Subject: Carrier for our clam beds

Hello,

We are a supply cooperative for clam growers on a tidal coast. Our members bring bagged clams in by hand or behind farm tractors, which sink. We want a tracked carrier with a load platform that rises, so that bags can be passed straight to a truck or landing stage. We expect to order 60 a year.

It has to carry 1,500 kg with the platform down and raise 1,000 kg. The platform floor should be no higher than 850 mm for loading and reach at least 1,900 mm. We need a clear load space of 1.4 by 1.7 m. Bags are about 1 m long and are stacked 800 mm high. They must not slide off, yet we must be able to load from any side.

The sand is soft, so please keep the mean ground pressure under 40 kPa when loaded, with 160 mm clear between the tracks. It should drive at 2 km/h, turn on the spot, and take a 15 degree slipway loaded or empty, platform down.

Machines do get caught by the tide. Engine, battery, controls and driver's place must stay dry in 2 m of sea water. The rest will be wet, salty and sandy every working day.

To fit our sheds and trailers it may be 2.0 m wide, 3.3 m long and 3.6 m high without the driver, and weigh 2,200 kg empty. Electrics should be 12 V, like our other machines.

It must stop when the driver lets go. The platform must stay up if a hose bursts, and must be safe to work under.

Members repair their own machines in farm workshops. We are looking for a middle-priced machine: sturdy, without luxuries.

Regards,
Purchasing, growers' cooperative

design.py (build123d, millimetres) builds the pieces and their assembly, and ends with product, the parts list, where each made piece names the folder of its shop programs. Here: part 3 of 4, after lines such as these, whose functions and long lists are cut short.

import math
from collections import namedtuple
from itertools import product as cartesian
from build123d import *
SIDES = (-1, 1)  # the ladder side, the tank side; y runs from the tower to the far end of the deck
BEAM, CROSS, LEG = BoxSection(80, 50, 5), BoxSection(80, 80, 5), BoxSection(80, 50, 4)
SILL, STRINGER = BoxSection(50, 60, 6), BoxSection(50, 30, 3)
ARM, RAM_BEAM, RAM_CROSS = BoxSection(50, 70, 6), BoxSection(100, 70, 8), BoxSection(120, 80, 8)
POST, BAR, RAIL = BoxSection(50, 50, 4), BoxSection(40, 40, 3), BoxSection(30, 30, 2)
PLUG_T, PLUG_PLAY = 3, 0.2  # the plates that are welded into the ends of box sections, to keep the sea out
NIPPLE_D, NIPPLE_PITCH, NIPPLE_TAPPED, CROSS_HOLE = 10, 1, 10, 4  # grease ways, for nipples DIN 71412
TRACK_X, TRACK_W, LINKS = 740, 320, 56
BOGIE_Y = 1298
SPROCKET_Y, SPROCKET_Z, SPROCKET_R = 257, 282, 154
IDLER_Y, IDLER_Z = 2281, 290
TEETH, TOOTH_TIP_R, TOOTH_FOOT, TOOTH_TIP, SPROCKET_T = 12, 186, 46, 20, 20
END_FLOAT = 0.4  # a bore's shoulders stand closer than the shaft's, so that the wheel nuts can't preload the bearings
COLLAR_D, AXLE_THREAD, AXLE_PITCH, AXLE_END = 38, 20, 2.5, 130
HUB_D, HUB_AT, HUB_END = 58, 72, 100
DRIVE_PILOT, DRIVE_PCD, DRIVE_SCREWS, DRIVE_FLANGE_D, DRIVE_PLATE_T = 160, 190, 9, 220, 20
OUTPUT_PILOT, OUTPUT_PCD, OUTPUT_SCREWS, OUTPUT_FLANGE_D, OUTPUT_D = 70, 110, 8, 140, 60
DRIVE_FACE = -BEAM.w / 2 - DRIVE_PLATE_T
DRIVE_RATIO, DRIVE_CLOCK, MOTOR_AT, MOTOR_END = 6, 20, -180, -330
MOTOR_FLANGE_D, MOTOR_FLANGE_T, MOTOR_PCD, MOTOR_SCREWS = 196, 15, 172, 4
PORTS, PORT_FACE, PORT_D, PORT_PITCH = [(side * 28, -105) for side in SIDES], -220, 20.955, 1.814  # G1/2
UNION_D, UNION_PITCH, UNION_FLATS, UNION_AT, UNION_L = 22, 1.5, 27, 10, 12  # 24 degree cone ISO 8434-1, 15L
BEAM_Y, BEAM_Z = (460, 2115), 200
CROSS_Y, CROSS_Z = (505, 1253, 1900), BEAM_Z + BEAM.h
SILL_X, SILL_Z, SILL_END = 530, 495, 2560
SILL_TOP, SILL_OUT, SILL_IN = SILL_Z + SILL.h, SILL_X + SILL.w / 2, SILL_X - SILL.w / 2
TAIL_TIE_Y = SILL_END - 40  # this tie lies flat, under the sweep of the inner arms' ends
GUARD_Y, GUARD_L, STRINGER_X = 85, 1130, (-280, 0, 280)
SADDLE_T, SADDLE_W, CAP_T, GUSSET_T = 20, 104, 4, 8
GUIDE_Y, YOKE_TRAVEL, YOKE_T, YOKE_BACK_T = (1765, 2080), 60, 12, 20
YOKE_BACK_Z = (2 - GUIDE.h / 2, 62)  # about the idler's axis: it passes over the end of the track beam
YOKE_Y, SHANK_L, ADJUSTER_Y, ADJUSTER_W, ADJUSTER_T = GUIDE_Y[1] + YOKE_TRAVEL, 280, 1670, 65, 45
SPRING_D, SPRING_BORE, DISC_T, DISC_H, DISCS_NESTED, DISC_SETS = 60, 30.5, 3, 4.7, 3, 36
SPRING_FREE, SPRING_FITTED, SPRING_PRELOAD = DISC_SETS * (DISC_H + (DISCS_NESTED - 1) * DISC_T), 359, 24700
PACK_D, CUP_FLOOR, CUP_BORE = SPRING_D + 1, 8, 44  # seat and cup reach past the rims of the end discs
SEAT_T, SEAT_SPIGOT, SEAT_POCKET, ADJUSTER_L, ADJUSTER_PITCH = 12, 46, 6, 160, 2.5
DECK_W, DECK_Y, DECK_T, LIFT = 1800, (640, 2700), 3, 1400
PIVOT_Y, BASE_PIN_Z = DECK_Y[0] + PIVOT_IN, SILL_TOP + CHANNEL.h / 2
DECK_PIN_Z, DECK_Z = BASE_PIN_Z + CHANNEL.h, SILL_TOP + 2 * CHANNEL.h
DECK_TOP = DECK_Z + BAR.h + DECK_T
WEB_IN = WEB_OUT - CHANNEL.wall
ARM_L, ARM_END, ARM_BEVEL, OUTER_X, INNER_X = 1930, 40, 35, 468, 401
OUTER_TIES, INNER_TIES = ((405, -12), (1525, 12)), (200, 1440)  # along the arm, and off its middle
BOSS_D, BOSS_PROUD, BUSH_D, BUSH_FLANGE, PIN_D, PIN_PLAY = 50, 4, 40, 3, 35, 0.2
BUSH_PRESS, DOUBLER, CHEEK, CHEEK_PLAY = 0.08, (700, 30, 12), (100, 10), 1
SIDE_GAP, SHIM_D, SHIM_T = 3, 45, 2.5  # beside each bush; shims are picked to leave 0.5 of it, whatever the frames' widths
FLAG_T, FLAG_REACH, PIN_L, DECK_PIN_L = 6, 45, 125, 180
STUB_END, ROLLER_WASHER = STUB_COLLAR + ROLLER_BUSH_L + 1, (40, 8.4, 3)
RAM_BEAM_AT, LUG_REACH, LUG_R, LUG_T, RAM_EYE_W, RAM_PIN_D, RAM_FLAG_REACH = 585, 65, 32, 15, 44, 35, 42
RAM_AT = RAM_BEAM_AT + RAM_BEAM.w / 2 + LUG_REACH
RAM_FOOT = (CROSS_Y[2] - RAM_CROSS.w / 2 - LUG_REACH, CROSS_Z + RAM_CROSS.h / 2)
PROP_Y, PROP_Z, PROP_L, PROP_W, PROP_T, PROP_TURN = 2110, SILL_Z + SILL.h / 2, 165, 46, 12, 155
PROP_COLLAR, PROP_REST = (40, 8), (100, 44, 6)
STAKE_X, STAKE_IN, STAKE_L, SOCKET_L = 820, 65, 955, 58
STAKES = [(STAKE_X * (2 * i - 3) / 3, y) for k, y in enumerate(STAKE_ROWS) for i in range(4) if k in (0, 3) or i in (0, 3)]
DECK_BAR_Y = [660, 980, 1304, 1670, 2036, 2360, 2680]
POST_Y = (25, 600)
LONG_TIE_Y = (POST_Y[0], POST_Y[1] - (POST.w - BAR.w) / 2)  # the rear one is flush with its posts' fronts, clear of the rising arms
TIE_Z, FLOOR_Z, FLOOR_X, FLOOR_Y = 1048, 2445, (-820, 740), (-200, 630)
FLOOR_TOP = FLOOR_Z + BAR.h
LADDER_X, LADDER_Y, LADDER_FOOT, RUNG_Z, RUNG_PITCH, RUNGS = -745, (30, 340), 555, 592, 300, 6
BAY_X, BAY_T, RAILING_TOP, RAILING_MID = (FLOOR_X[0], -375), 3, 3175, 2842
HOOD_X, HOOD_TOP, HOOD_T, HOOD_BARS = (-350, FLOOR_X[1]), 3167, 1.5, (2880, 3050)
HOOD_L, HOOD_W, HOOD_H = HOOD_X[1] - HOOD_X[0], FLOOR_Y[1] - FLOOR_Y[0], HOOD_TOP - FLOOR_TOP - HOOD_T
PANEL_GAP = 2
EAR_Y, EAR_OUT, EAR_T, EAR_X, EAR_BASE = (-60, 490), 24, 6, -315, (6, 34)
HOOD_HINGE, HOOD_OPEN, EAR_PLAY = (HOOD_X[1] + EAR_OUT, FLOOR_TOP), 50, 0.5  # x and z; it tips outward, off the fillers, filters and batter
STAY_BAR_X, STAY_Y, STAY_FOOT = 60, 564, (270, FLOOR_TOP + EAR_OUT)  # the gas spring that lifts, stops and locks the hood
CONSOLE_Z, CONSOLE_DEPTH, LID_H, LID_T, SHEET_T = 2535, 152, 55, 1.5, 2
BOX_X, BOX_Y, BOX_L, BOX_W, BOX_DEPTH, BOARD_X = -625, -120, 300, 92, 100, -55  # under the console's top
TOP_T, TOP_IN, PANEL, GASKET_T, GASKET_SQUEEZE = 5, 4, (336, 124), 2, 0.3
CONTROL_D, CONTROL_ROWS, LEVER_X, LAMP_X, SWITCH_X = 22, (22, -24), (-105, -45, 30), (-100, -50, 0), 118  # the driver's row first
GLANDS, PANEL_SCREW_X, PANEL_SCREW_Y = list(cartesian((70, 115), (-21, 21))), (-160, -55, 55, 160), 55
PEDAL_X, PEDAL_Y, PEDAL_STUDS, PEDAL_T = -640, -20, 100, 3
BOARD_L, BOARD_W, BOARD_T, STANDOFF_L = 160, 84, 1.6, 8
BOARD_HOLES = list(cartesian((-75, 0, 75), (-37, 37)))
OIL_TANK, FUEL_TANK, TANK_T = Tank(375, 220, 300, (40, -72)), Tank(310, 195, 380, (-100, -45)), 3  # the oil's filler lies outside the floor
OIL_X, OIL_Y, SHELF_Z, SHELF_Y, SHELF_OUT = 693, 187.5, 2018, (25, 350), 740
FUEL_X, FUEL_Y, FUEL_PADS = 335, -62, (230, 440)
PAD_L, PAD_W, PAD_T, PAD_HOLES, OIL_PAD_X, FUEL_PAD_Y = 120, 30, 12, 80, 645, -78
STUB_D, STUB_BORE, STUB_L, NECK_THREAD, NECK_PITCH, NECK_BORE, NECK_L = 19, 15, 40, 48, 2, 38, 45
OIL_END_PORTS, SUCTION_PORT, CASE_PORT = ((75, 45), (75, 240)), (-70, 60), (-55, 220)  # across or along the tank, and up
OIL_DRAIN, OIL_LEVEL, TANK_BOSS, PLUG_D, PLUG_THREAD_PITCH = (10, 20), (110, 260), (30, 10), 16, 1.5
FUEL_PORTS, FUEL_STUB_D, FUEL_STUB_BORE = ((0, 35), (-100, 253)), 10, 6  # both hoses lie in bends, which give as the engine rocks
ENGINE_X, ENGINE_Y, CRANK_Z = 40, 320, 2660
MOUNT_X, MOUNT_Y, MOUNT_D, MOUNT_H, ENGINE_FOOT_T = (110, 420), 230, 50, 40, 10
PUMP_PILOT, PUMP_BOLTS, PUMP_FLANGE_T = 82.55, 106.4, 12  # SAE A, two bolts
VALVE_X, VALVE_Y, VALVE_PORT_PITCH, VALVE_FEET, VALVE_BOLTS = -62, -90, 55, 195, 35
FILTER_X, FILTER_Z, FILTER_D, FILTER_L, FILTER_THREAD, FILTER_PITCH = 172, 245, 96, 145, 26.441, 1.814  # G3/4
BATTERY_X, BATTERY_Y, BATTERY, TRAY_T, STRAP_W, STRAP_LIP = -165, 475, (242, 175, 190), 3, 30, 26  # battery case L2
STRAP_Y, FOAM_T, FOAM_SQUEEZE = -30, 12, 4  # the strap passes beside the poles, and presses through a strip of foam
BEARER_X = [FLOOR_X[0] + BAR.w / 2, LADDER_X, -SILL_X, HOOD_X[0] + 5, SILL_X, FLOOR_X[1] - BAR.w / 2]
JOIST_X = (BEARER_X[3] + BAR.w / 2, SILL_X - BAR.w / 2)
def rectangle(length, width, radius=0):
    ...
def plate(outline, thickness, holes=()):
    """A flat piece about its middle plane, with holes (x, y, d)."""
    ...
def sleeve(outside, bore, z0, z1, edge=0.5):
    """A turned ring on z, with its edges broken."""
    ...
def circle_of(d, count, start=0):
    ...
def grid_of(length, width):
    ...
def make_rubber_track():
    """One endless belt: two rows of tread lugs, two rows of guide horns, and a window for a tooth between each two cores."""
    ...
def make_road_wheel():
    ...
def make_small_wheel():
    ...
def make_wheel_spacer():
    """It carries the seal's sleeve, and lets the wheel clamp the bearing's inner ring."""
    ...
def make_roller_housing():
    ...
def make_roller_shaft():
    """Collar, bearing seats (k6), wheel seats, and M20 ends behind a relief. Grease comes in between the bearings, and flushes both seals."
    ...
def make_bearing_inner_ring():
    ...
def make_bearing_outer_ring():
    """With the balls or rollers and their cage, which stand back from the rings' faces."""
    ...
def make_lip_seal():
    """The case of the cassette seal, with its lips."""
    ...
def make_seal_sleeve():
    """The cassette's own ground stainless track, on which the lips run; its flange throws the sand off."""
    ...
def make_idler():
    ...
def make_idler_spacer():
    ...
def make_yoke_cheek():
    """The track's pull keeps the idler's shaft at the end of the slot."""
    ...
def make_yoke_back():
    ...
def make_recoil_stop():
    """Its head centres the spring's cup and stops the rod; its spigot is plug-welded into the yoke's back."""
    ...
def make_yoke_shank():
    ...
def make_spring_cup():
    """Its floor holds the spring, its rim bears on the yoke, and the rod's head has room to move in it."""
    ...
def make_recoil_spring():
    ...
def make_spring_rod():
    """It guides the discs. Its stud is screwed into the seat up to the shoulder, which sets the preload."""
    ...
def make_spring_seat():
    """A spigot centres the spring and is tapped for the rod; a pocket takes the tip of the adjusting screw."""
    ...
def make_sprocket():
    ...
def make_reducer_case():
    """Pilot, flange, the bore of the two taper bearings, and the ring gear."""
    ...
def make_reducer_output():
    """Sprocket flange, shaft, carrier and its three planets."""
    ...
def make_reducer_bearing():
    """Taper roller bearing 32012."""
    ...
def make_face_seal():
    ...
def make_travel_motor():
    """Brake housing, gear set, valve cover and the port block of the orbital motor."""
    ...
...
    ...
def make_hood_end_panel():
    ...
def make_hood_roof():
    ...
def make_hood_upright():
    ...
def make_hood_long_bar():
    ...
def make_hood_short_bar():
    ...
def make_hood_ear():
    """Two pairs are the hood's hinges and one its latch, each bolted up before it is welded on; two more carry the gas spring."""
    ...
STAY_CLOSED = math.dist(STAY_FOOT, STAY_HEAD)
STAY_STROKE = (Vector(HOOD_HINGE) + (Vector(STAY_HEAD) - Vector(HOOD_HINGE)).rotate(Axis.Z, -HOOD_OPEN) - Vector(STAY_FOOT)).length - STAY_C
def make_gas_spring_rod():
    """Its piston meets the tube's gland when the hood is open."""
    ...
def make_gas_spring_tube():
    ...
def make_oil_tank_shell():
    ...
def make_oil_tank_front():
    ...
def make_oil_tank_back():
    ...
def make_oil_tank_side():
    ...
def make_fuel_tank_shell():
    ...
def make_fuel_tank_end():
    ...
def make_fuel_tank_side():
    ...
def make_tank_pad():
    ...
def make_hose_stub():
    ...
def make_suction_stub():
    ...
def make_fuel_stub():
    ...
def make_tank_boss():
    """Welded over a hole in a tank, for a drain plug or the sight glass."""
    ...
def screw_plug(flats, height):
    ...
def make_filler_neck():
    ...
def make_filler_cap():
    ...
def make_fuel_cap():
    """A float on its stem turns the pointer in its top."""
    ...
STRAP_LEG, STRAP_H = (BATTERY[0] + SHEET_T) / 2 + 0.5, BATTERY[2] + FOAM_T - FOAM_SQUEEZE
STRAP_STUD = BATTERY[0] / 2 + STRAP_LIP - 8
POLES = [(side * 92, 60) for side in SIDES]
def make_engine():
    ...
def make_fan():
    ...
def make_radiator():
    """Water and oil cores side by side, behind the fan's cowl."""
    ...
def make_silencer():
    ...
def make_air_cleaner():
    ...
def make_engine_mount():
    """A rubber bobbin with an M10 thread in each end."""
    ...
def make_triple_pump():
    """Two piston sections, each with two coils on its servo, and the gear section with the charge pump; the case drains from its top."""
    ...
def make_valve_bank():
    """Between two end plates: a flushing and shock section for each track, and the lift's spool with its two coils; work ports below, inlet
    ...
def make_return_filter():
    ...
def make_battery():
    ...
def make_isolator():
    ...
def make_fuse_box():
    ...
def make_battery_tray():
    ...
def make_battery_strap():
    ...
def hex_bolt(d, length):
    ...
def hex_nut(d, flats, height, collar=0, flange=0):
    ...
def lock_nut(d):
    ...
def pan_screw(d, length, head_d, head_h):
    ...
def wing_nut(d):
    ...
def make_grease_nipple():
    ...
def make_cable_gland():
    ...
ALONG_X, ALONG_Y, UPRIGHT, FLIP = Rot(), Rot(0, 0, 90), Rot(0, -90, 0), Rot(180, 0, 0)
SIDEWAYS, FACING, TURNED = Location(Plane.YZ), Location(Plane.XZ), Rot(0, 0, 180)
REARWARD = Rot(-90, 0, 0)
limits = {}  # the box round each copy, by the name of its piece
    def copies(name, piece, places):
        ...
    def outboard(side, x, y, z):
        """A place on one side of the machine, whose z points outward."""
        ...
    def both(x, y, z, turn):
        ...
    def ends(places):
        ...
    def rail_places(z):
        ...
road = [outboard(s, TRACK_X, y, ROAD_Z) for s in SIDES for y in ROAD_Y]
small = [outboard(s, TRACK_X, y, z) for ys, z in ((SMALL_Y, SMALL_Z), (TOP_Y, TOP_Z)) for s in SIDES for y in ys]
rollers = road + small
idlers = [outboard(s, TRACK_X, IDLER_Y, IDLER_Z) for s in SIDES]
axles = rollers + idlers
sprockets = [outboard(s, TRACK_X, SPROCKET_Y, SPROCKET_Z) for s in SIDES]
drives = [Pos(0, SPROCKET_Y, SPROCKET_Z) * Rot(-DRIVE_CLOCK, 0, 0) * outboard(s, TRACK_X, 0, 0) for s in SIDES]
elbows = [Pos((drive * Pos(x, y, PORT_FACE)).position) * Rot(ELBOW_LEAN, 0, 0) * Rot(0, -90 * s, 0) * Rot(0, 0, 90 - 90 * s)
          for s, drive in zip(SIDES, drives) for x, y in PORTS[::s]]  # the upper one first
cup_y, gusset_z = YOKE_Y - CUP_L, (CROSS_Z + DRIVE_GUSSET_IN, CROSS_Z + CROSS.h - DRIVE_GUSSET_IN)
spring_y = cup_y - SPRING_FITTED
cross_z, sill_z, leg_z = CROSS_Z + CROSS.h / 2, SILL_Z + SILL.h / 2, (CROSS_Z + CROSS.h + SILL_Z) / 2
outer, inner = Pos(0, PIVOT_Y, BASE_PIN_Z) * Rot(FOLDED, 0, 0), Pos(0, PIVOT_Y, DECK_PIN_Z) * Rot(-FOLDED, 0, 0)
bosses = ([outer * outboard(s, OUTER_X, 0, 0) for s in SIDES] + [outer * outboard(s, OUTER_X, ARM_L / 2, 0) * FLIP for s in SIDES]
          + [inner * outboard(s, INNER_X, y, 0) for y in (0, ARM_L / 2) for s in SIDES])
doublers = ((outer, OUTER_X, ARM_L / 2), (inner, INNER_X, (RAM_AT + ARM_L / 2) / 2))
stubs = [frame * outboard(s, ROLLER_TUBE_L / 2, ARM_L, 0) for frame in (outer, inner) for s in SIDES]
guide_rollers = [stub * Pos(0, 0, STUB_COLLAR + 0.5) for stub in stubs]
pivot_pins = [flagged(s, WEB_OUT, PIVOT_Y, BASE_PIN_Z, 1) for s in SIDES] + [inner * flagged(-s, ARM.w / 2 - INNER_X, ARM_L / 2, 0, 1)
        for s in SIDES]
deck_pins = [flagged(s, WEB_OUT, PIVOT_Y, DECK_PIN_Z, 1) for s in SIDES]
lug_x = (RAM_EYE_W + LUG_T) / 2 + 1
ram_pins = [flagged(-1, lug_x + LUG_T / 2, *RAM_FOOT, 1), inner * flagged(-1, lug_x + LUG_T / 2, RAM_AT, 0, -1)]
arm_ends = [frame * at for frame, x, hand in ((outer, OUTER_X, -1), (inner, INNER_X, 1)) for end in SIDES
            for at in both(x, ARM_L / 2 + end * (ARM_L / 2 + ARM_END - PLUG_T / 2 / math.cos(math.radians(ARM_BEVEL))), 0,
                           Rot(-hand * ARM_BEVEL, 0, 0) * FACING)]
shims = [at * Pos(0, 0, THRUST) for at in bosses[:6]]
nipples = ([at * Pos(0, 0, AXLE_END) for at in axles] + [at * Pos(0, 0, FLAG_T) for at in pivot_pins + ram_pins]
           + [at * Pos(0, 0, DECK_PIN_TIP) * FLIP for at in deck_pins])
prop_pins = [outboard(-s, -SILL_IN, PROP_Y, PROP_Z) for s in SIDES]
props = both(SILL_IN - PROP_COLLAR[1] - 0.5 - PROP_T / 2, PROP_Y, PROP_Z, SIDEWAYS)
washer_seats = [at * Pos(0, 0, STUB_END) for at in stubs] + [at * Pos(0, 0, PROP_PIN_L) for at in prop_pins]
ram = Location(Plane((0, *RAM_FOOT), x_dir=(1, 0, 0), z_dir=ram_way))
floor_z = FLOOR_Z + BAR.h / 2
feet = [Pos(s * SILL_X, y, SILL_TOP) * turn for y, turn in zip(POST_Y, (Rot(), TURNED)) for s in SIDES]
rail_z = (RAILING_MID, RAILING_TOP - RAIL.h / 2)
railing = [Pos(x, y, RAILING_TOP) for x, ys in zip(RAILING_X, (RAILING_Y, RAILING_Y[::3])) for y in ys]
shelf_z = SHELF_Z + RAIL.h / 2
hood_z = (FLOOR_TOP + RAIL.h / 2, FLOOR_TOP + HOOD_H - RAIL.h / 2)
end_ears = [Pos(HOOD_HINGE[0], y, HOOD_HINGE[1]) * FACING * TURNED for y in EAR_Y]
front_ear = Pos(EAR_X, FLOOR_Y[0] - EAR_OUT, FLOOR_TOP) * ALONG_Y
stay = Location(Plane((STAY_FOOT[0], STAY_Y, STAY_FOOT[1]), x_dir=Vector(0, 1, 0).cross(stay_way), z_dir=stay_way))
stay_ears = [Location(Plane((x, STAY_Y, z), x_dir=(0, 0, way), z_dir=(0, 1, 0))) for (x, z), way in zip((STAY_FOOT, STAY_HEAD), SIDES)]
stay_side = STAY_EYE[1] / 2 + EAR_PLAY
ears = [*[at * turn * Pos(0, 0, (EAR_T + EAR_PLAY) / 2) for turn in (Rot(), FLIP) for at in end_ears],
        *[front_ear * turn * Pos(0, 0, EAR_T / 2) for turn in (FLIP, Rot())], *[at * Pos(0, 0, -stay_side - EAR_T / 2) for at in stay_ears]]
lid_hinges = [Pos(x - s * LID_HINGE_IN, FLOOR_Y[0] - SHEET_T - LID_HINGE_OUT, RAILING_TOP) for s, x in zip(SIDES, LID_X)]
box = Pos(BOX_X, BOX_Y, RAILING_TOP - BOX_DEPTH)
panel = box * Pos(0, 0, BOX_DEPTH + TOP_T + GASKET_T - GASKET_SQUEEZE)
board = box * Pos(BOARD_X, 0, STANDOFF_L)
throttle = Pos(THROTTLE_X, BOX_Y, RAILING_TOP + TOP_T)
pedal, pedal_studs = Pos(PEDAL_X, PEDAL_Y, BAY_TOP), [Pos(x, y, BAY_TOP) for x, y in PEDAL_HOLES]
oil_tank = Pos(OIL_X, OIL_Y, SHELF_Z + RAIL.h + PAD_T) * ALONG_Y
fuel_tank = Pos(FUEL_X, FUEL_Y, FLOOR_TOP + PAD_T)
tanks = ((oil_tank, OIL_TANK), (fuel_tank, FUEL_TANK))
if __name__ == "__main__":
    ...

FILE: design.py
    pads = ([Pos(OIL_PAD_X, y, SHELF_Z + RAIL.h + PAD_T / 2) for y in SHELF_Y]
            + [Pos(x, FUEL_PAD_Y, FLOOR_TOP + PAD_T / 2) * ALONG_Y for x in FUEL_PADS])
    tank_bolts = [at * Pos(s * PAD_HOLES / 2, 0, -PAD_T / 2) for at in pads for s in SIDES]
    case_stub, suction_stub, level_boss = [oil_tank * Pos(x, OIL_TANK.w / 2, z) * REARWARD for x, z in (CASE_PORT, SUCTION_PORT, OIL_LEVEL)]
    hose_stubs = [oil_tank * Pos(-OIL_TANK.length / 2, y, z) * UPRIGHT for y, z in OIL_END_PORTS] + [case_stub]
    drain_bosses = [oil_tank * Pos(OIL_TANK.length / 2, *OIL_DRAIN) * Rot(0, 90, 0), fuel_tank * FLIP]
    fuel_stubs = [fuel_tank * Pos(x, FUEL_TANK.w / 2, z) * REARWARD for x, z in FUEL_PORTS]
    necks = [at * Pos(*tank.filler, tank.h) for at, tank in tanks]
    engine = Pos(ENGINE_X, ENGINE_Y, CRANK_Z)
    mounts = [Pos(x, ENGINE_Y + s * MOUNT_Y, FLOOR_TOP) for x in MOUNT_X for s in SIDES]
    valve = Pos(VALVE_X, VALVE_Y, FLOOR_TOP)
    valve_bolts = [valve * Pos(x, y, 0) for x, y in grid_of(2 * VALVE_FEET, 2 * VALVE_BOLTS)]
    battery = Pos(BATTERY_X, BATTERY_Y, FLOOR_TOP + TRAY_T)
    strap_studs = [battery * Pos(s * STRAP_STUD, STRAP_Y, 0) for s in SIDES]
    poles = [battery * Pos(x, y, BATTERY[2]) for x, y in POLES]

    assembly = Compound(children=[
        *copies("Track beam", make_track_beam(), both(TRACK_X, sum(BEAM_Y) / 2, BEAM_Z + BEAM.h / 2, ALONG_Y)),  # Track beam
        *copies("Beam plug", make_beam_plug(), [at for y in (BEAM_Y[0] + PLUG_T / 2, BEAM_Y[1] - PLUG_T / 2) for at in both(TRACK_X, y, BEAM_Z + BEAM.h / 2, FACING)]),  # Beam plug
        *copies("Cross member", make_cross_member(), [Pos(0, y, cross_z) for y in CROSS_Y[:2]]),  # Cross member
        *copies("Rear cross member", make_rear_cross_member(), [Pos(0, CROSS_Y[2], cross_z)]),  # Rear cross member
        *copies("Cross member cap", make_cross_member_cap(), [at for y in CROSS_Y[:2] for at in both(TRACK_X + (BEAM.w - CAP_T) / 2, y, cross_z, SIDEWAYS)]),  # Cross member cap
        *copies("Tensioner guide", make_tensioner_guide(), both(TRACK_X, sum(GUIDE_Y) / 2, IDLER_Z, ALONG_Y)),  # Tensioner guide
        *copies("Adjuster block", make_adjuster_block(), both(TRACK_X, ADJUSTER_Y - ADJUSTER_T / 2, IDLER_Z, FACING * ALONG_Y)),  # Adjuster block
        *copies("Drive plate", make_drive_plate(), both(TRACK_X + DRIVE_FACE + DRIVE_PLATE_T / 2, SPROCKET_Y, SPROCKET_Z, SIDEWAYS)),  # Drive plate
        *copies("Drive gusset", make_drive_gusset(), [Pos(s * (TRACK_X + DRIVE_FACE), CROSS_Y[0] - CROSS.w / 2, z) * Rot(0, 90 - 90 * s, 180) for z in gusset_z for s in SIDES]),  # Drive gusset
        *copies("Road saddle", make_road_saddle(), [Pos(at.position) * SIDEWAYS for at in road]),  # Road saddle
        *copies("Deep saddle", make_deep_saddle(), [Pos(at.position) * SIDEWAYS for at in small[:4]]),  # Deep saddle
        *copies("Top saddle", make_top_saddle(), [Pos(at.position) * SIDEWAYS * TURNED for at in small[4:]]),  # Top saddle
        *copies("Roller housing", make_roller_housing(), rollers),  # Roller housing
        *copies("Track keel", make_track_keel(), both(TRACK_X, BOGIE_Y, 0, SIDEWAYS)),  # Track keel
        *copies("Leg", make_leg(), [at for y in CROSS_Y for at in both(SILL_X, y, leg_z, UPRIGHT)]),  # Leg
        *copies("Leg gusset", make_leg_gusset(), both(SILL_X, CROSS_Y[0] + LEG.w / 2, SILL_Z, SIDEWAYS) + [at for y in CROSS_Y[:2] for at in both(SILL_X, y - LEG.w / 2, SILL_Z, TURNED * SIDEWAYS)]),  # Leg gusset
        *copies("Tail gusset", make_tail_gusset(), both(SILL_X, CROSS_Y[2] + LEG.w / 2, SILL_Z, SIDEWAYS)),  # Tail gusset
        *copies("Sill", make_sill(), both(SILL_X, SILL_Y, sill_z, ALONG_Y)),  # Sill
        *copies("Front bar", make_front_bar(), [Pos(0, SILL.w / 2, sill_z)]),  # Front bar
        *copies("Sill tie", make_sill_tie(), [Pos(0, POST_Y[1], sill_z), Pos(0, TAIL_TIE_Y, sill_z) * FACING]),  # Sill tie
        *copies("Sill cap", make_sill_cap(), both(SILL_OUT - CAP_T / 2, SILL.w / 2, sill_z, SIDEWAYS) + both(SILL_X, SILL_END - CAP_T / 2, sill_z, FACING)),  # Sill cap
        *copies("Guard bar", make_guard_bar(), [Pos(0, GUARD_Y, CROSS_Z + 5)]),  # Guard bar
        *copies("Guard plug", make_guard_plug(), both((GUARD_L - PLUG_T) / 2, GUARD_Y, CROSS_Z + 5, SIDEWAYS)),  # Guard plug
        *copies("Guard stringer", make_guard_stringer(), [Pos(x, (GUARD_Y + SILL.w / 2 + CROSS_Y[0] - CROSS.w / 2) / 2, CROSS_Z + STRINGER.h / 2 + 3) * ALONG_Y for x in STRINGER_X]),  # Guard stringer
        *copies("Lift rail", make_lift_rail(), rail_places(BASE_PIN_Z) + rail_places(DECK_PIN_Z)),  # Lift rail
        *copies("Base sleeve", make_base_sleeve(), [outboard(s, WEB_IN, PIVOT_Y, BASE_PIN_Z) for s in SIDES]),  # Base sleeve
        *copies("Rail cheek", make_rail_cheek(), both(SILL_IN + CHEEK[1] / 2, PIVOT_Y, BASE_PIN_Z, SIDEWAYS)),  # Rail cheek
        *copies("Prop pin", make_prop_pin(), prop_pins),  # Prop pin
        *copies("Prop rest", make_prop_rest(), both(SILL_X - GUSSET_T / 2 - PROP_REST[1] / 2, PROP_Y + 5, SILL_Z - PROP_REST[2] / 2, ALONG_Y)),  # Prop rest
        *copies("Service prop", make_service_prop(), props),  # Service prop
        *copies("Ram lug", make_ram_lug(), both(lug_x, *RAM_FOOT, SIDEWAYS) + [inner * at for at in both(lug_x, RAM_AT, 0, TURNED * SIDEWAYS)]),  # Ram lug
        *copies("Roller shaft", make_roller_shaft(), axles),  # Roller shaft
        *copies("Bearing inner ring", make_bearing_inner_ring(), ends(rollers)),  # Bearing inner ring
        *copies("Bearing outer ring", make_bearing_outer_ring(), ends(rollers)),  # Bearing outer ring
        *copies("Idler inner ring", make_bearing_inner_ring(), ends(idlers)),  # Idler inner ring
        *copies("Idler outer ring", make_bearing_outer_ring(), [at * Pos(0, 0, -END_FLOAT / 2) for at in ends(idlers)]),  # Idler outer ring
        *copies("Lip seal", make_lip_seal(), ends(axles)),  # Lip seal
        *copies("Seal sleeve", make_seal_sleeve(), ends(axles)),  # Seal sleeve
        *copies("Wheel spacer", make_wheel_spacer(), ends(rollers)),  # Wheel spacer
        *copies("Road wheel", make_road_wheel(), ends(road)),  # Road wheel
        *copies("Small wheel", make_small_wheel(), ends(small)),  # Small wheel
        *copies("Wheel nut", hex_nut(AXLE_THREAD, 30, 20, collar=24.8, flange=43), [at * Pos(0, 0, HUB_END) for at in ends(axles)]),  # Wheel nut
        *copies("Grease nipple", make_grease_nipple(), nipples),  # Grease nipple
        *copies("Idler", make_idler(), idlers),  # Idler
        *copies("Idler spacer", make_idler_spacer(), ends(idlers)),  # Idler spacer
        *copies("Yoke cheek", make_yoke_cheek(), [Pos((at * Pos(0, 0, HUB_END - YOKE_T / 2)).position) * SIDEWAYS for at in ends(idlers)]),  # Yoke cheek
        *copies("Yoke back", make_yoke_back(), both(TRACK_X, YOKE_Y + YOKE_BACK_T / 2, IDLER_Z + sum(YOKE_BACK_Z) / 2, FACING)),  # Yoke back
        *copies("Yoke shank", make_yoke_shank(), both(TRACK_X, YOKE_Y - SHANK_L / 2, IDLER_Z, ALONG_Y)),  # Yoke shank

        *copies("Recoil stop", make_recoil_stop(), both(TRACK_X, YOKE_Y, IDLER_Z, REARWARD)),  # Recoil stop
        *copies("Spring cup", make_spring_cup(), both(TRACK_X, cup_y, IDLER_Z, REARWARD)),  # Spring cup
        *copies("Spring rod", make_spring_rod(), both(TRACK_X, cup_y + CUP_FLOOR, IDLER_Z, FACING)),  # Spring rod
        *copies("Recoil spring", make_recoil_spring(), both(TRACK_X, spring_y, IDLER_Z, REARWARD)),  # Recoil spring
        *copies("Spring seat", make_spring_seat(), both(TRACK_X, spring_y - SEAT_T, IDLER_Z, REARWARD)),  # Spring seat
        *copies("Adjusting screw", hex_bolt(20, ADJUSTER_L), both(TRACK_X, spring_y - SEAT_T + SEAT_POCKET - ADJUSTER_L, IDLER_Z, FACING)),  # Adjusting screw
        *copies("Adjuster nut", hex_nut(20, 30, 18), both(TRACK_X, ADJUSTER_Y - ADJUSTER_T, IDLER_Z, FACING)),  # Adjuster nut
        *copies("Reducer case", make_reducer_case(), drives),  # Reducer case
        *copies("Reducer output", make_reducer_output(), sprockets),  # Reducer output
        *copies("Reducer bearing", make_reducer_bearing(), [at * Pos(0, 0, z) for at in drives for z in (-70, -115)]),  # Reducer bearing
        *copies("Face seal", make_face_seal(), [at * Pos(0, 0, -46) for at in drives]),  # Face seal
        *copies("Travel motor", make_travel_motor(), drives),  # Travel motor
        *copies("Motor rotor", make_motor_rotor(), drives),  # Motor rotor
        *copies("Motor screw", hex_bolt(10, 30), [at * Pos(x, y, MOTOR_AT - MOTOR_FLANGE_T) * FLIP for at in drives for x, y in circle_of(MOTOR_PCD, MOTOR_SCREWS, 45)]),  # Motor screw
        *copies("Port adaptor", make_port_adaptor(), elbows),  # Port adaptor
        *copies("Port elbow", make_port_elbow(), elbows),  # Port elbow
        *copies("Union nut", make_union_nut(), elbows),  # Union nut
        *copies("Drive screw", hex_bolt(12, 35), [at * Pos(x, y, -BEAM.w / 2) for at in drives for x, y in circle_of(DRIVE_PCD, DRIVE_SCREWS, -90)]),  # Drive screw
        *copies("Sprocket", make_sprocket(), sprockets),  # Sprocket
        *copies("Sprocket screw", hex_bolt(16, 40), [at * Pos(x, y, SPROCKET_T / 2) for at in sprockets for x, y in circle_of(OUTPUT_PCD, OUTPUT_SCREWS)]),  # Sprocket screw
        *copies("Rubber track", make_rubber_track(), both(TRACK_X, 0, 0, ALONG_X)),  # Rubber track
        *copies("Outer arm", make_outer_arm(), [outer * at for at in both(OUTER_X, ARM_L / 2, 0, ALONG_Y)]),  # Outer arm
        *copies("Inner arm", make_inner_arm(), [inner * at for at in both(INNER_X, ARM_L / 2, 0, ALONG_Y)]),  # Inner arm
        *copies("Arm plug", make_arm_plug(), arm_ends),  # Arm plug
        *copies("Arm doubler", make_arm_doubler(), [frame * at for frame, x, y in doublers for s in SIDES for at in both(x, y, s * (ARM.h + DOUBLER[2]) / 2, ALONG_Y)]),  # Arm doubler
        *copies("Outer tie", make_outer_tie(), [outer * Pos(0, y, z) for y, z in OUTER_TIES]),  # Outer tie
        *copies("Inner tie", make_inner_tie(), [inner * Pos(0, y, 0) for y in INNER_TIES]),  # Inner tie
        *copies("Ram beam", make_ram_beam(), [inner * Pos(0, RAM_BEAM_AT, 0)]),  # Ram beam
        *copies("Roller tube", make_roller_tube(), [frame * Pos(0, ARM_L, 0) for frame in (outer, inner)]),  # Roller tube
        *copies("Stub axle", make_stub_axle(), stubs),  # Stub axle
        *copies("Guide roller", make_guide_roller(), guide_rollers),  # Guide roller
        *copies("Roller bush", make_roller_bush(), guide_rollers),  # Roller bush
        *copies("Roller washer", sleeve(*ROLLER_WASHER[:2], 0, ROLLER_WASHER[2], 0), washer_seats),  # Roller washer
        *copies("Roller screw", hex_bolt(8, 16), [at * Pos(0, 0, ROLLER_WASHER[2]) for at in washer_seats]),  # Roller screw
        *copies("Arm boss", make_arm_boss(), bosses),  # Arm boss
        *copies("Pivot bush", make_pivot_bush(), bosses),  # Pivot bush
        *copies("Pivot shim", sleeve(SHIM_D, PIN_D, 0, SHIM_T, 0), shims),  # Pivot shim
        *copies("Pivot pin", make_pivot_pin(), pivot_pins),  # Pivot pin
        *copies("Deck pin", make_deck_pin(), deck_pins),  # Deck pin
        *copies("Pin flag", make_pin_flag(), [at * Pos(0, 0, FLAG_T / 2) for at in pivot_pins + deck_pins]),  # Pin flag
        *copies("Ram pin", make_ram_pin(), ram_pins),  # Ram pin
        *copies("Ram pin flag", make_ram_pin_flag(), [at * Pos(0, 0, FLAG_T / 2) for at in ram_pins]),  # Ram pin flag
        *copies("Flag screw", hex_bolt(6, 12), [at * Pos(FLAG_REACH, 0, FLAG_T) for at in pivot_pins + deck_pins]),  # Flag screw
        *copies("Ram flag screw", hex_bolt(8, 20), [at * Pos(RAM_FLAG_REACH, 0, FLAG_T) for at in ram_pins]),  # Ram flag screw
        *copies("Ram barrel", make_ram_barrel(), [ram]),  # Ram barrel
        *copies("Ram first stage", make_ram_first_stage(), [ram]),  # Ram first stage
        *copies("Ram second stage", make_ram_second_stage(), [ram]),  # Ram second stage
        *copies("Ram plunger", make_ram_plunger(), [ram]),  # Ram plunger
        *copies("Deck side", make_deck_side(), both((DECK_W - BAR.w) / 2, DECK_MID, DECK_Z + BAR.h / 2, ALONG_Y)),  # Deck side
        *copies("Deck bar", make_deck_bar(), [Pos(0, y, DECK_Z + BAR.h / 2) for y in DECK_BAR_Y]),  # Deck bar
        *copies("Deck plate", make_deck_plate(), [Pos(0, DECK_MID, DECK_TOP - DECK_T / 2)]),  # Deck plate
        *copies("Deck sleeve", make_deck_sleeve(), [outboard(s, WEB_IN, PIVOT_Y, DECK_PIN_Z) for s in SIDES]),  # Deck sleeve
        *copies("Deck hanger", make_deck_hanger(), both(OUTER_X - 12, PIVOT_Y, DECK_PIN_Z, SIDEWAYS)),  # Deck hanger
        *copies("Stake socket", make_stake_socket(), [Pos(x, y, DECK_Z + SOCKET_L / 2) * UPRIGHT for x, y in STAKES]),  # Stake socket
        *copies("Socket floor", make_socket_floor(), [Pos(x, y, DECK_Z - DECK_T / 2) * Rot(0, 0, 90 if y > DECK_MID else -90) for x, y in STAKES]),  # Socket floor
        *copies("Stake", make_stake(), [Pos(x, y, DECK_Z + STAKE_L / 2) * UPRIGHT for x, y in STAKES]),  # Stake
        *copies("Stake cap", make_stake_cap(), [Pos(x, y, DECK_Z + STAKE_L + SHEET_T / 2) for x, y in STAKES]),  # Stake cap
        *copies("Post", make_post(), [at * Pos(0, 0, POST_L / 2) * UPRIGHT for at in feet]),  # Post
        *copies("Post gusset", make_post_gusset(), [at * Pos(0, POST.w / 2, 0) * SIDEWAYS for at in feet]),  # Post gusset
        *copies("Long tie", make_long_tie(), [Pos(0, y, TIE_Z) for y in LONG_TIE_Y]),  # Long tie
        *copies("Side tie", make_side_tie(), both(SILL_OUT - BAR.w / 2, sum(POST_Y) / 2, TIE_Z, ALONG_Y)),  # Side tie
        *copies("Ladder tie", make_ladder_tie(), [Pos((LADDER_X + BAR.w / 2 - SILL_OUT) / 2, y, TIE_Z) for y in LADDER_Y]),  # Ladder tie
        *copies("Ladder rail", make_ladder_rail(), [Pos(LADDER_X, y, (LADDER_FOOT + FLOOR_Z) / 2) * UPRIGHT for y in LADDER_Y]),  # Ladder rail
        *copies("Rung", make_rung(), [Pos(LADDER_X, sum(LADDER_Y) / 2, RUNG_Z + k * RUNG_PITCH) * ALONG_Y for k in range(RUNGS)]),  # Rung
        *copies("Floor bar", make_floor_bar(), [Pos(sum(FLOOR_X) / 2, BEARER_Y + s * (BEARER_L + BAR.w) / 2, floor_z) for s in SIDES]),  # Floor bar
        *copies("Floor bearer", make_floor_bearer(), [Pos(x, BEARER_Y, floor_z) * ALONG_Y for x in BEARER_X]),  # Floor bearer
        *copies("Floor joist", make_floor_joist(), [Pos(sum(JOIST_X) / 2, y, floor_z) for y in (POST_Y[0], BATTERY_Y - BAR.w)]),  # Floor joist
        *copies("Engine joist", make_engine_joist(), [Pos(sum(JOIST_X) / 2, ENGINE_Y + s * MOUNT_Y, floor_z) for s in SIDES]),  # Engine joist
        *copies("Valve bearer", make_valve_bearer(), [Pos(VALVE_X + s * VALVE_FEET, sum(SHORT_BEARER_Y) / 2, floor_z) * ALONG_Y for s in SIDES]),  # Valve bearer
        *copies("Tank bearer", make_tank_bearer(), [Pos(x, sum(SHORT_BEARER_Y) / 2, floor_z) * ALONG_Y for x in FUEL_PADS]),  # Tank bearer
        *copies("Mount sleeve", make_mount_sleeve(), [at * Pos(0, 0, -BAR.h / 2) * UPRIGHT for at in mounts]),  # Mount sleeve
        *copies("Floor sleeve", make_floor_sleeve(), [at * Pos(0, 0, -BAR.h / 2) * UPRIGHT for at in valve_bolts + tank_bolts[4:]]),  # Floor sleeve
        *copies("Battery tray", make_battery_tray(), [battery]),  # Battery tray
        *copies("Shelf hanger", make_shelf_hanger(), [Pos(SILL_X, SHELF_Y[1], (FLOOR_Z + SHELF_Z - 5) / 2) * UPRIGHT]),  # Shelf hanger
        *copies("Shelf arm", make_shelf_arm(), [Pos(sum(SHELF_ARM_X) / 2, y, shelf_z) for y in SHELF_Y]),  # Shelf arm
        *copies("Shelf sleeve", make_shelf_sleeve(), [at * Pos(0, 0, -RAIL.h / 2) * UPRIGHT for at in tank_bolts[:4]]),  # Shelf sleeve
        *copies("Shelf edge", make_shelf_edge(), [Pos(SHELF_OUT - RAIL.w / 2, OIL_Y + 15, shelf_z) * ALONG_Y]),  # Shelf edge
        *copies("Shelf tie", make_shelf_tie(), [Pos(SILL_X, sum(SHELF_Y) / 2, shelf_z) * ALONG_Y]),  # Shelf tie
        *copies("Bay plate", make_bay_plate(), [Pos(BAY_MID + 10, BEARER_Y, FLOOR_TOP + BAY_T / 2)]),  # Bay plate
        *copies("Railing post", make_railing_post(), [at * Pos(0, 0, (BAY_TOP - RAILING_TOP) / 2) * UPRIGHT for at in railing]),  # Railing post
        *copies("Post plug", make_post_plug(), [at * Pos(0, 0, -PLUG_T / 2) for at in railing]),  # Post plug
        *copies("Cross rail", make_cross_rail(), [Pos(BAY_MID, y, z) for y in RAILING_Y[::3] for z in rail_z]),  # Cross rail
        *copies("Console rail", make_console_rail(), [Pos(RAILING_X[0], sum(RAILING_Y[:2]) / 2, z) * ALONG_Y for z in rail_z]),  # Console rail
        *copies("Seat rail", make_seat_rail(), [Pos(x, sum(RAILING_Y[2:]) / 2, z) * ALONG_Y for x, zs in zip(RAILING_X, (rail_z, rail_z[:1])) for z in zs]),  # Seat rail
        *copies("Seat edge", make_seat_edge(), [Pos(BAY_MID + RAIL.w / 2, RAILING_Y[2], RAILING_MID)]),  # Seat edge
        *copies("Seat plate", make_seat_plate(), [Pos(BAY_MID, sum(RAILING_Y[2:]) / 2, RAILING_MID + (RAIL.h + BAY_T) / 2)]),  # Seat plate
        *copies("Console shield", make_console_shield(), [Pos(0, FLOOR_Y[0], (CONSOLE_Z + RAILING_TOP) / 2) * Rot(0, 90, 0)]),  # Console shield
        *copies("Console top", make_console_top(), [Pos(*TOP_MID, RAILING_TOP + TOP_T / 2)]),  # Console top
        *copies("Console lid", make_console_lid(), [Pos(TOP_MID[0], FLOOR_Y[0] - SHEET_T, RAILING_TOP)]),  # Console lid
        *copies("Lid end", make_lid_end(), [Pos(x - s * LID_T / 2, FLOOR_Y[0] - SHEET_T, RAILING_TOP) * SIDEWAYS for s, x in zip(SIDES, LID_X)]),  # Lid end
        *copies("Fixed leaf", make_fixed_leaf(), lid_hinges),  # Fixed leaf
        *copies("Lid leaf", make_lid_leaf(), lid_hinges),  # Lid leaf
        *copies("Hinge pin", make_hinge_pin(), [at * SIDEWAYS for at in lid_hinges]),  # Hinge pin
        *copies("Control box", make_control_box(), [box * Rot(0, 0, -90)]),  # Control box
        *copies("Control box side", make_control_box_side(), [box * Pos(0, s * (BOX_W + SHEET_T) / 2, 0) * FACING for s in SIDES]),  # Control box side
        *copies("Standoff", sleeve(4.2, 3, 0, STANDOFF_L, 0), [board * Pos(x, y, -STANDOFF_L) for x, y in BOARD_HOLES]),  # Standoff
        *copies("Valve driver board", make_valve_driver_board(), [board]),  # Valve driver board
        *copies("Board screw", pan_screw(3, 6, 5.6, 2.4), [board * Pos(x, y, BOARD_T) for x, y in BOARD_HOLES]),  # Board screw
        *copies("Cable gland", make_cable_gland(), [box * Pos(x, y, 0) * FLIP for x, y in GLANDS]),  # Cable gland
        *copies("Gland nut", hex_nut(16, 22, 5), [box * Pos(x, y, SHEET_T) for x, y in GLANDS]),  # Gland nut
        *copies("Panel gasket", make_panel_gasket(), [panel * Pos(0, 0, GASKET_SQUEEZE - GASKET_T / 2)]),  # Panel gasket
        *copies("Instrument panel", make_instrument_panel(), [panel * Pos(0, 0, SHEET_T / 2)]),  # Instrument panel
        *copies("Panel screw", pan_screw(4, 8, 7.6, 2.2), [panel * Pos(x, y, SHEET_T) for x, y in PANEL_SCREWS]),  # Panel screw
        *copies("Control lever", make_control_lever(), [panel * Pos(x, y, SHEET_T) for x, y in LEVERS]),  # Control lever
        *copies("Key switch", make_key_switch(), [panel * Pos(*KEY, SHEET_T)]),  # Key switch
        *copies("Stop button", make_stop_button(), [panel * Pos(*STOP, SHEET_T)]),  # Stop button
        *copies("Warning lamp", make_warning_lamp(), [panel * Pos(x, y, SHEET_T) for x, y in LAMPS]),  # Warning lamp
        *copies("Hand throttle", make_hand_throttle(), [throttle]),  # Hand throttle
        *copies("Control nut", hex_nut(CONTROL_D, 27, 6), [panel * Pos(x, y, 0) * FLIP for x, y in CONTROLS] + [throttle * Pos(0, 0, -TOP_T) * FLIP]),  # Control nut
        *copies("Foot switch", make_foot_switch(), [pedal]),  # Foot switch
        *copies("Hood upright", make_hood_upright(), [Pos(x, y, FLOOR_TOP + HOOD_H / 2) * UPRIGHT for x in HOOD_FRAME_X for y in HOOD_FRAME_Y]),  # Hood upright
        *copies("Hood long bar", make_hood_long_bar(), [Pos(sum(HOOD_FRAME_X) / 2, y, z) for y in HOOD_FRAME_Y for z in hood_z]),  # Hood long bar
        *copies("Hood short bar", make_hood_short_bar(), [Pos(x, BEARER_Y, z) * ALONG_Y for x, zs in zip((*HOOD_FRAME_X, STAY_BAR_X), ((*HOOD_BARS, hood_z[1]), hood_z, hood_z[1:])) for z in zs]),  # Hood short bar
        *copies("Hood panel", make_hood_panel(), [Pos(HOOD_X[0], BEARER_Y + s * (HOOD_W - HOOD_T) / 2, FLOOR_TOP + PANEL_GAP) * FACING for s in SIDES]),  # Hood panel
        *copies("Hood end panel", make_hood_end_panel(), [Pos(HOOD_X[1] - HOOD_T / 2, FLOOR_Y[0], FLOOR_TOP + PANEL_GAP) * SIDEWAYS]),  # Hood end panel
        *copies("Hood roof", make_hood_roof(), [Pos(sum(HOOD_X) / 2, BEARER_Y, HOOD_TOP - HOOD_T / 2)]),  # Hood roof
        *copies("Hood ear", make_hood_ear(), ears),  # Hood ear
        *copies("Gas spring rod", make_gas_spring_rod(), [stay]),  # Gas spring rod
        *copies("Gas spring tube", make_gas_spring_tube(), [stay]),  # Gas spring tube
        *copies("Ear bolt", hex_bolt(8, 25), [at * Pos(0, 0, EAR_T + EAR_PLAY / 2) for at in end_ears] + [at * FLIP * Pos(0, 0, stay_side + EAR_T) for at in stay_ears]),  # Ear bolt
        *copies("Ear nut", lock_nut(8), [at * FLIP * Pos(0, 0, EAR_T + EAR_PLAY) for at in end_ears] + [at * Pos(0, 0, stay_side) for at in stay_ears]),  # Ear nut
        *copies("Latch bolt", hex_bolt(8, 25), [front_ear * FLIP * Pos(0, 0, EAR_T)]),  # Latch bolt
        *copies("Wing nut", wing_nut(8), [front_ear * Pos(0, 0, EAR_T) * ALONG_Y]),  # Wing nut
        *copies("Oil tank shell", make_oil_tank_shell(), [oil_tank]),  # Oil tank shell
        *copies("Oil tank front", make_oil_tank_front(), [oil_tank * Pos((TANK_T - OIL_TANK.length) / 2, 0, 0) * SIDEWAYS]),  # Oil tank front
        *copies("Oil tank back", make_oil_tank_back(), [oil_tank * Pos((OIL_TANK.length - TANK_T) / 2, 0, 0) * SIDEWAYS]),  # Oil tank back
        *copies("Oil tank side", make_oil_tank_side(), [oil_tank * Pos(0, (OIL_TANK.w - TANK_T) / 2, OIL_TANK.h / 2) * FACING]),  # Oil tank side
        *copies("Fuel tank shell", make_fuel_tank_shell(), [fuel_tank]),  # Fuel tank shell
        *copies("Fuel tank end", make_fuel_tank_end(), [fuel_tank * at for at in both((FUEL_TANK.length - TANK_T) / 2, 0, 0, SIDEWAYS)]),  # Fuel tank end
        *copies("Fuel tank side", make_fuel_tank_side(), [fuel_tank * Pos(0, (FUEL_TANK.w - TANK_T) / 2, FUEL_TANK.h / 2) * FACING]),  # Fuel tank side
        *copies("Tank pad", make_tank_pad(), pads),  # Tank pad
        *copies("Hose stub", make_hose_stub(), hose_stubs),  # Hose stub
        *copies("Suction stub", make_suction_stub(), [suction_stub]),  # Suction stub
        *copies("Fuel stub", make_fuel_stub(), fuel_stubs),  # Fuel stub
        *copies("Filler neck", make_filler_neck(), necks),  # Filler neck
        *copies("Filler cap", make_filler_cap(), [necks[0] * Pos(0, 0, NECK_L)]),  # Filler cap
        *copies("Fuel cap", make_fuel_cap(), [necks[1] * Pos(0, 0, NECK_L)]),  # Fuel cap
        *copies("Tank boss", make_tank_boss(), [*drain_bosses, level_boss]),  # Tank boss
        *copies("Drain plug", screw_plug(17, 9), [at * Pos(0, 0, TANK_BOSS[1]) for at in drain_bosses]),  # Drain plug
        *copies("Sight glass", screw_plug(19, 8), [level_boss * Pos(0, 0, TANK_BOSS[1])]),  # Sight glass
        *copies("Oil tank bolt", hex_bolt(8, 40), [at * Pos(0, 0, -RAIL.h) * FLIP for at in tank_bolts[:4]]),  # Oil tank bolt
        *copies("Fuel tank bolt", hex_bolt(8, 50), [at * Pos(0, 0, -BAR.h) * FLIP for at in tank_bolts[4:]]),  # Fuel tank bolt
        *copies("Engine mount", make_engine_mount(), mounts),  # Engine mount
        *copies("Mount bolt", hex_bolt(10, 50), [at * Pos(0, 0, -BAR.h) * FLIP for at in mounts]),  # Mount bolt
        *copies("Engine bolt", hex_bolt(10, 20), [at * Pos(0, 0, MOUNT_H + ENGINE_FOOT_T) for at in mounts]),  # Engine bolt
        *copies("Engine", make_engine(), [engine]),  # Engine
        *copies("Fan", make_fan(), [engine]),  # Fan
        *copies("Radiator", make_radiator(), [engine]),  # Radiator
        *copies("Silencer", make_silencer(), [engine]),  # Silencer
        *copies("Air cleaner", make_air_cleaner(), [engine]),  # Air cleaner
        *copies("Triple pump", make_triple_pump(), [engine]),  # Triple pump
        *copies("Pump bolt", hex_bolt(10, 30), [engine * Pos(-PUMP_FLANGE_T, s * PUMP_BOLTS / 2, 0) * UPRIGHT for s in SIDES]),  # Pump bolt
        *copies("Valve bank", make_valve_bank(), [valve]),  # Valve bank
        *copies("Valve bolt", hex_bolt(8, 65), [at * Pos(0, 0, -BAR.h) * FLIP for at in valve_bolts]),  # Valve bolt
        *copies("Valve nut", lock_nut(8), [at * Pos(0, 0, 10) for at in valve_bolts]),  # Valve nut
        *copies("Return filter", make_return_filter(), [valve * Pos(FILTER_X, 0, FILTER_Z)]),  # Return filter
        *copies("Battery", make_battery(), [battery]),  # Battery
        *copies("Battery strap", make_battery_strap(), [battery * Pos(0, STRAP_Y, 0) * ALONG_Y]),  # Battery strap
        *copies("Battery pad", plate(rectangle(BATTERY[0] - 42, STRAP_W), FOAM_T), [battery * Pos(0, STRAP_Y, STRAP_H - FOAM_T / 2)]),  # Battery pad
        *copies("Stud", sleeve(6, 0, 0, 16, 0), [at * Pos(0, 0, -t) for places, t in ((strap_studs, TRAY_T), (pedal_studs, BAY_T)) for at in places]),  # Stud
        *copies("Strap nut", lock_nut(6), [at * Pos(0, 0, SHEET_T) for at in strap_studs]),  # Strap nut
        *copies("Pedal nut", lock_nut(6), [at * Pos(0, 0, PEDAL_T) for at in pedal_studs]),  # Pedal nut
        *copies("Isolator", make_isolator(), poles[:1]),  # Isolator
        *copies("Fuse box", make_fuse_box(), poles[1:]),  # Fuse box
        *copies("Pole screw", hex_bolt(6, 20), [at * Pos(9, 22, 8) * Rot(0, 90, 0) for at in poles]),  # Pole screw
    ])

    # ============================================================ what the pieces are, and how they work together
    def of(name, *numbers):
        return [f"{name}-{k}" for k in numbers or range(1, len(limits[name]) + 1)]

    def every(*names):
        return [copy for name in names for copy in of(name)]

    def at_axle(k, *names):
        """The outboard and the inboard copy on this axle, counted from 1."""
        return [copy for name in names for copy in of(name, 2 * k - 1, 2 * k)]

    def on(place, *point):
        return (place * Pos(*point)).position

    def joined(how, name, *others):
        """Joins each copy of a piece to the copies of the others that it touches."""
        def touch(a, b):
            gaps = sorted(max(p[0], q[0]) - min(p[1], q[1]) for p, q in zip(a, b))
            return gaps[2] < 0.6 and gaps[1] < -1
        return [[f"{name}-{i}", f"{other}-{k}", how] for other in others for i, a in enumerate(limits[name], 1)
                for k, b in enumerate(limits[other], 1) if touch(a, b)]

    def made(material, finish, *names):
        return {name: {"folder": name.lower().replace(" ", "_"), "material": material, "finish": finish} for name in names}

    def bought(name, finish, grams, material="steel", **more):
        return {"bought": name, "finish": finish, "material": material, "grams": grams, **more}

    def standard(name, finish="zinc steel"):
        return {"bought": name, "finish": finish}

    def thread(d, pitch, start, end, male=False):
        return {"male": male, "d": d, "pitch": pitch, "from": start, "to": end}

    BLACK, ORANGE = "#17181b paint", "#fb8f45 paint"
    S235, S355 = "mild steel S235", "structural steel S355"
    TRAVEL_DRIVE = "hydraulic travel drive: planetary reducer 6:1, orbital hydraulic motor 250 cm3, 220 bar, spring brake"
    RAM = "telescopic hydraulic cylinder, single acting, stages 75 / 60 / 45, stroke 877, 220 bar, bronze-bushed eyes 35"
    POWER_UNIT = "diesel power unit, 3 cylinders, 22 kW at 2600 rpm, 12 V starter, glow plugs with relay, and 40 A alternator, with radiator, oil cooler and its bypass valve, silencer and air cleaner"
    BALL_BEARING = "ball bearing 6206 C3 30 x 62 x 16, open, filled with marine grease"
    IDLER_BEARING = "cylindrical roller bearing NJ 206 C3 30 x 62 x 16"  # the idler takes twice the track's pull
    SEAL = "cassette seal for mud and sea water 40 x 62 x 10, NBR, three lips on its own ground stainless sleeve with a rubber-lined bore"
    ELBOW = "hydraulic long swept elbow 15L with swivel nut M22 x 1.5, 315 bar"
    GAS_SPRING = f"locking gas spring 350 N, stainless, {STAY_CLOSED:.0f} closed, stroke {STAY_STROKE:.0f}, with a brake that a thumb releases"
    LID_HINGE = "weld-on butt hinge 70 x 40 for a loose pin, plain steel"
    cap_thread = [thread(NECK_THREAD, NECK_PITCH, (0, 0, -16), (0, 0, 0))]
    plug_thread = [thread(PLUG_D, PLUG_THREAD_PITCH, (0, 0, 0), (0, 0, -TANK_BOSS[1]), True)]
    pole_thread = [thread(6, 1, (-1, 22, 8), (-9, 22, 8))]
    control_neck = [thread(CONTROL_D, 1.5, (0, 0, 0), (0, 0, -14), True)]

    pieces = {
        **made(S355, BLACK, "Track beam", "Cross member", "Rear cross member", "Tensioner guide", "Adjuster block", "Drive plate", "Drive gusset",
               "Track keel", "Road saddle", "Deep saddle", "Top saddle", "Roller housing", "Leg", "Sill", "Lift rail", "Base sleeve", "Rail cheek",
               "Deck sleeve", "Ram lug", "Yoke cheek", "Yoke back", "Yoke shank", "Recoil stop", "Outer arm", "Inner arm", "Arm doubler",
               "Outer tie", "Inner tie", "Ram beam", "Roller tube", "Arm boss", "Prop pin", "Service prop"),
        **made(S235, BLACK, "Cross member cap", "Leg gusset", "Tail gusset", "Front bar", "Sill tie", "Sill cap", "Guard bar", "Guard stringer",
               "Beam plug", "Guard plug", "Arm plug", "Prop rest", "Deck side", "Deck bar", "Deck plate", "Deck hanger", "Stake socket", "Socket floor"),
        **made(S355, ORANGE, "Post"),
        **made(S235, ORANGE, "Stake", "Stake cap", "Post gusset", "Long tie", "Side tie", "Ladder tie", "Ladder rail", "Rung", "Floor bar",
               "Floor bearer", "Floor joist", "Engine joist", "Valve bearer", "Tank bearer", "Mount sleeve", "Floor sleeve", "Shelf sleeve",
               "Battery tray", "Battery strap", "Shelf hanger", "Shelf arm", "Shelf edge", "Shelf tie", "Bay plate", "Railing post", "Cross rail",
               "Console rail", "Seat rail", "Seat edge", "Seat plate", "Console shield", "Console lid", "Lid end", "Control box", "Control box side",
               "Hood upright", "Hood long bar", "Hood short bar", "Hood panel", "Hood end panel", "Hood roof", "Hood ear", "Oil tank shell",
               "Oil tank front", "Oil tank back", "Oil tank side", "Fuel tank shell", "Fuel tank end", "Fuel tank side", "Tank pad", "Hose stub",
               "Fuel stub", "Suction stub", "Tank boss", "Filler neck", "Post plug", "Console top"),
        **made(S235, BLACK, "Instrument panel"),
        **made("rubber EPDM", "black rubber", "Panel gasket"),
        **made("ductile iron", BLACK, "Road wheel", "Small wheel", "Idler"),
        **made("alloy steel 42CrMo4", BLACK, "Sprocket"),
        **made("alloy steel 42CrMo4", "zinc steel", "Roller shaft", "Spring rod"),
        **made("steel C45", "zinc steel", "Wheel spacer", "Idler spacer", "Spring seat", "Spring cup", "Guide roller"),
        **made("stainless steel 316", "stainless steel", "Pivot pin", "Deck pin", "Ram pin", "Pin flag", "Ram pin flag", "Stub axle"),
        **made("phosphor bronze", "bronze", "Pivot bush"),
        **made("FR4", "green", "Valve driver board"),
        "Rubber track": bought("rubber track 320 x 90 x 56, steel cores and cords", "black rubber", 112000, "rubber"),
        "Bearing inner ring": bought(BALL_BEARING, "steel", 55),
        "Bearing outer ring": bought(BALL_BEARING, "steel", 145),
        "Idler inner ring": bought(IDLER_BEARING, "steel", 55),
        "Idler outer ring": bought(IDLER_BEARING, "steel", 150),
        "Lip seal": bought(SEAL, "black rubber", 35, "rubber NBR"),
        "Seal sleeve": bought(SEAL, "stainless steel", 25, "stainless steel 316"),
        "Grease nipple": bought("grease nipple DIN 71412 A M10 x 1, stainless", "stainless steel", 6, "stainless steel 316",
                                threads=[thread(NIPPLE_D, NIPPLE_PITCH, (0, 0, 0), (0, 0, -5.5), True)]),
        "Recoil spring": bought(f"disc spring stack {SPRING_D} x {SPRING_BORE} x {SPRING_FREE:.1f} mm free: {DISC_SETS} sets of {DISCS_NESTED} nested discs "
                                f"EN 16983, {DISC_T} thick and {DISC_H} high, black zinc flake; matched to {SPRING_PRELOAD / 1000} kN at {SPRING_FITTED}, "
                                f"{SPRING_PRELOAD / (SPRING_FREE - SPRING_FITTED):.0f} N/mm up to there", "blackened steel", 5330, "spring steel"),
        "Roller bush": bought("self-lubricating wound composite bush 30 x 36 x 20, for sea water", "black plastic", 12, "phenolic laminate"),
        "Pivot shim": bought("shim ring DIN 988 35 x 45 x 2.5, stainless", "stainless steel", 12, "stainless steel 316"),
        "Wheel nut": bought("flange lock nut with nylon insert DIN 6926 M20", "zinc steel", 100,
                            threads=[thread(AXLE_THREAD, AXLE_PITCH, (0, 0, 0), (0, 0, 20))]),
        "Reducer case": bought(TRAVEL_DRIVE, BLACK, 17000, "cast iron",
                               threads=[thread(12, 1.75, (x, y, DRIVE_FACE), (x, y, DRIVE_FACE - 18))
                                        for x, y in circle_of(DRIVE_PCD, DRIVE_SCREWS, -90)]
                               + [thread(10, 1.5, (x, y, MOTOR_AT), (x, y, MOTOR_AT + 20)) for x, y in circle_of(MOTOR_PCD, MOTOR_SCREWS, 45)]),
        "Reducer output": bought(TRAVEL_DRIVE, BLACK, 8500,
                                 threads=[thread(16, 2, (x, y, -SPROCKET_T / 2), (x, y, -SPROCKET_T / 2 - 20))
                                          for x, y in circle_of(OUTPUT_PCD, OUTPUT_SCREWS)]),
        "Reducer bearing": bought(TRAVEL_DRIVE, "steel", 600),
        "Face seal": bought(TRAVEL_DRIVE, "black rubber", 250),
        "Travel motor": bought(TRAVEL_DRIVE, BLACK, 13000, "cast iron",
                               threads=[thread(PORT_D, PORT_PITCH, (x, y, PORT_FACE), (x, y, PORT_FACE + 18)) for x, y in PORTS]),
        "Motor rotor": bought(TRAVEL_DRIVE, "steel", 4000),
        "Port adaptor": bought("hydraulic stud adaptor G1/2 to 15L, M22 x 1.5, 315 bar", "zinc steel", 70,
                               threads=[thread(PORT_D, PORT_PITCH, (0, 0, 0), (0, 0, -14), True),
                                        thread(UNION_D, UNION_PITCH, (0, 0, UNION_AT), (0, 0, UNION_AT + UNION_L), True)]),
        "Port elbow": bought(ELBOW, "blackened steel", 280),
        "Union nut": bought(ELBOW, "blackened steel", 40, threads=[thread(UNION_D, UNION_PITCH, (0, 0, UNION_AT + 3), (0, 0, UNION_AT + UNION_L + 2))]),
        "Ram barrel": bought(RAM, BLACK, 8500),
        "Ram first stage": bought(RAM, "chrome", 3700),
        "Ram second stage": bought(RAM, "chrome", 3000),
        "Ram plunger": bought(RAM, "chrome", 5900),
        "Engine": bought(POWER_UNIT, ORANGE, 142000, "cast iron",
                         threads=[thread(10, 1.5, (0, s * PUMP_BOLTS / 2, 0), (24, s * PUMP_BOLTS / 2, 0)) for s in SIDES]),
        "Fan": bought(POWER_UNIT, "black plastic", 900, "PA6"),
        "Radiator": bought(POWER_UNIT, BLACK, 15000, "aluminium"),
        "Silencer": bought(POWER_UNIT, "blackened steel", 5000),
        "Air cleaner": bought(POWER_UNIT, "black plastic", 1800, "PP"),
        "Engine mount": bought("rubber bobbin mount 50 x 40, M10 both ends", "black rubber", 160, "rubber NR",
                               threads=[thread(10, 1.5, (0, 0, 0), (0, 0, 13)), thread(10, 1.5, (0, 0, MOUNT_H), (0, 0, MOUNT_H - 13))]),
        "Triple pump": bought("triple hydraulic pump, SAE A: two closed-circuit piston sections 18 + 18 cm3, 220 bar, with 12 V 1.5 A displacement coils, "
                              "power limiter and 5 cm3 charge pump; one gear section 3 cm3", "dark grey paint", 24000, "cast iron"),
        "Valve bank": bought("hydraulic valve bank: two flushing and shock sections, 220 bar; one proportional lift section, 12 V coils 1.5 A, "
                             "with its own relief valve sealed at 130 bar and a load-holding valve", "steel", 17000, "cast iron",
                             threads=[thread(FILTER_THREAD, FILTER_PITCH, (FILTER_X, 0, FILTER_Z), (FILTER_X, 0, FILTER_Z + 20), True)]),
        "Return filter": bought("spin-on hydraulic filter, 10 um, 50 l/min, G3/4", "white paint", 700,
                                threads=[thread(FILTER_THREAD, FILTER_PITCH, (0, 0, 0), (0, 0, 24))]),
        "Filler cap": bought("breather filler cap M48 x 2", ORANGE, 120, threads=cap_thread),
        "Fuel cap": bought("vented fuel cap M48 x 2 with float gauge", "black plastic", 180, threads=cap_thread),
        "Drain plug": bought("screw plug DIN 910 M16 x 1.5, magnetic, with sealing ring", "zinc steel", 35, threads=plug_thread),
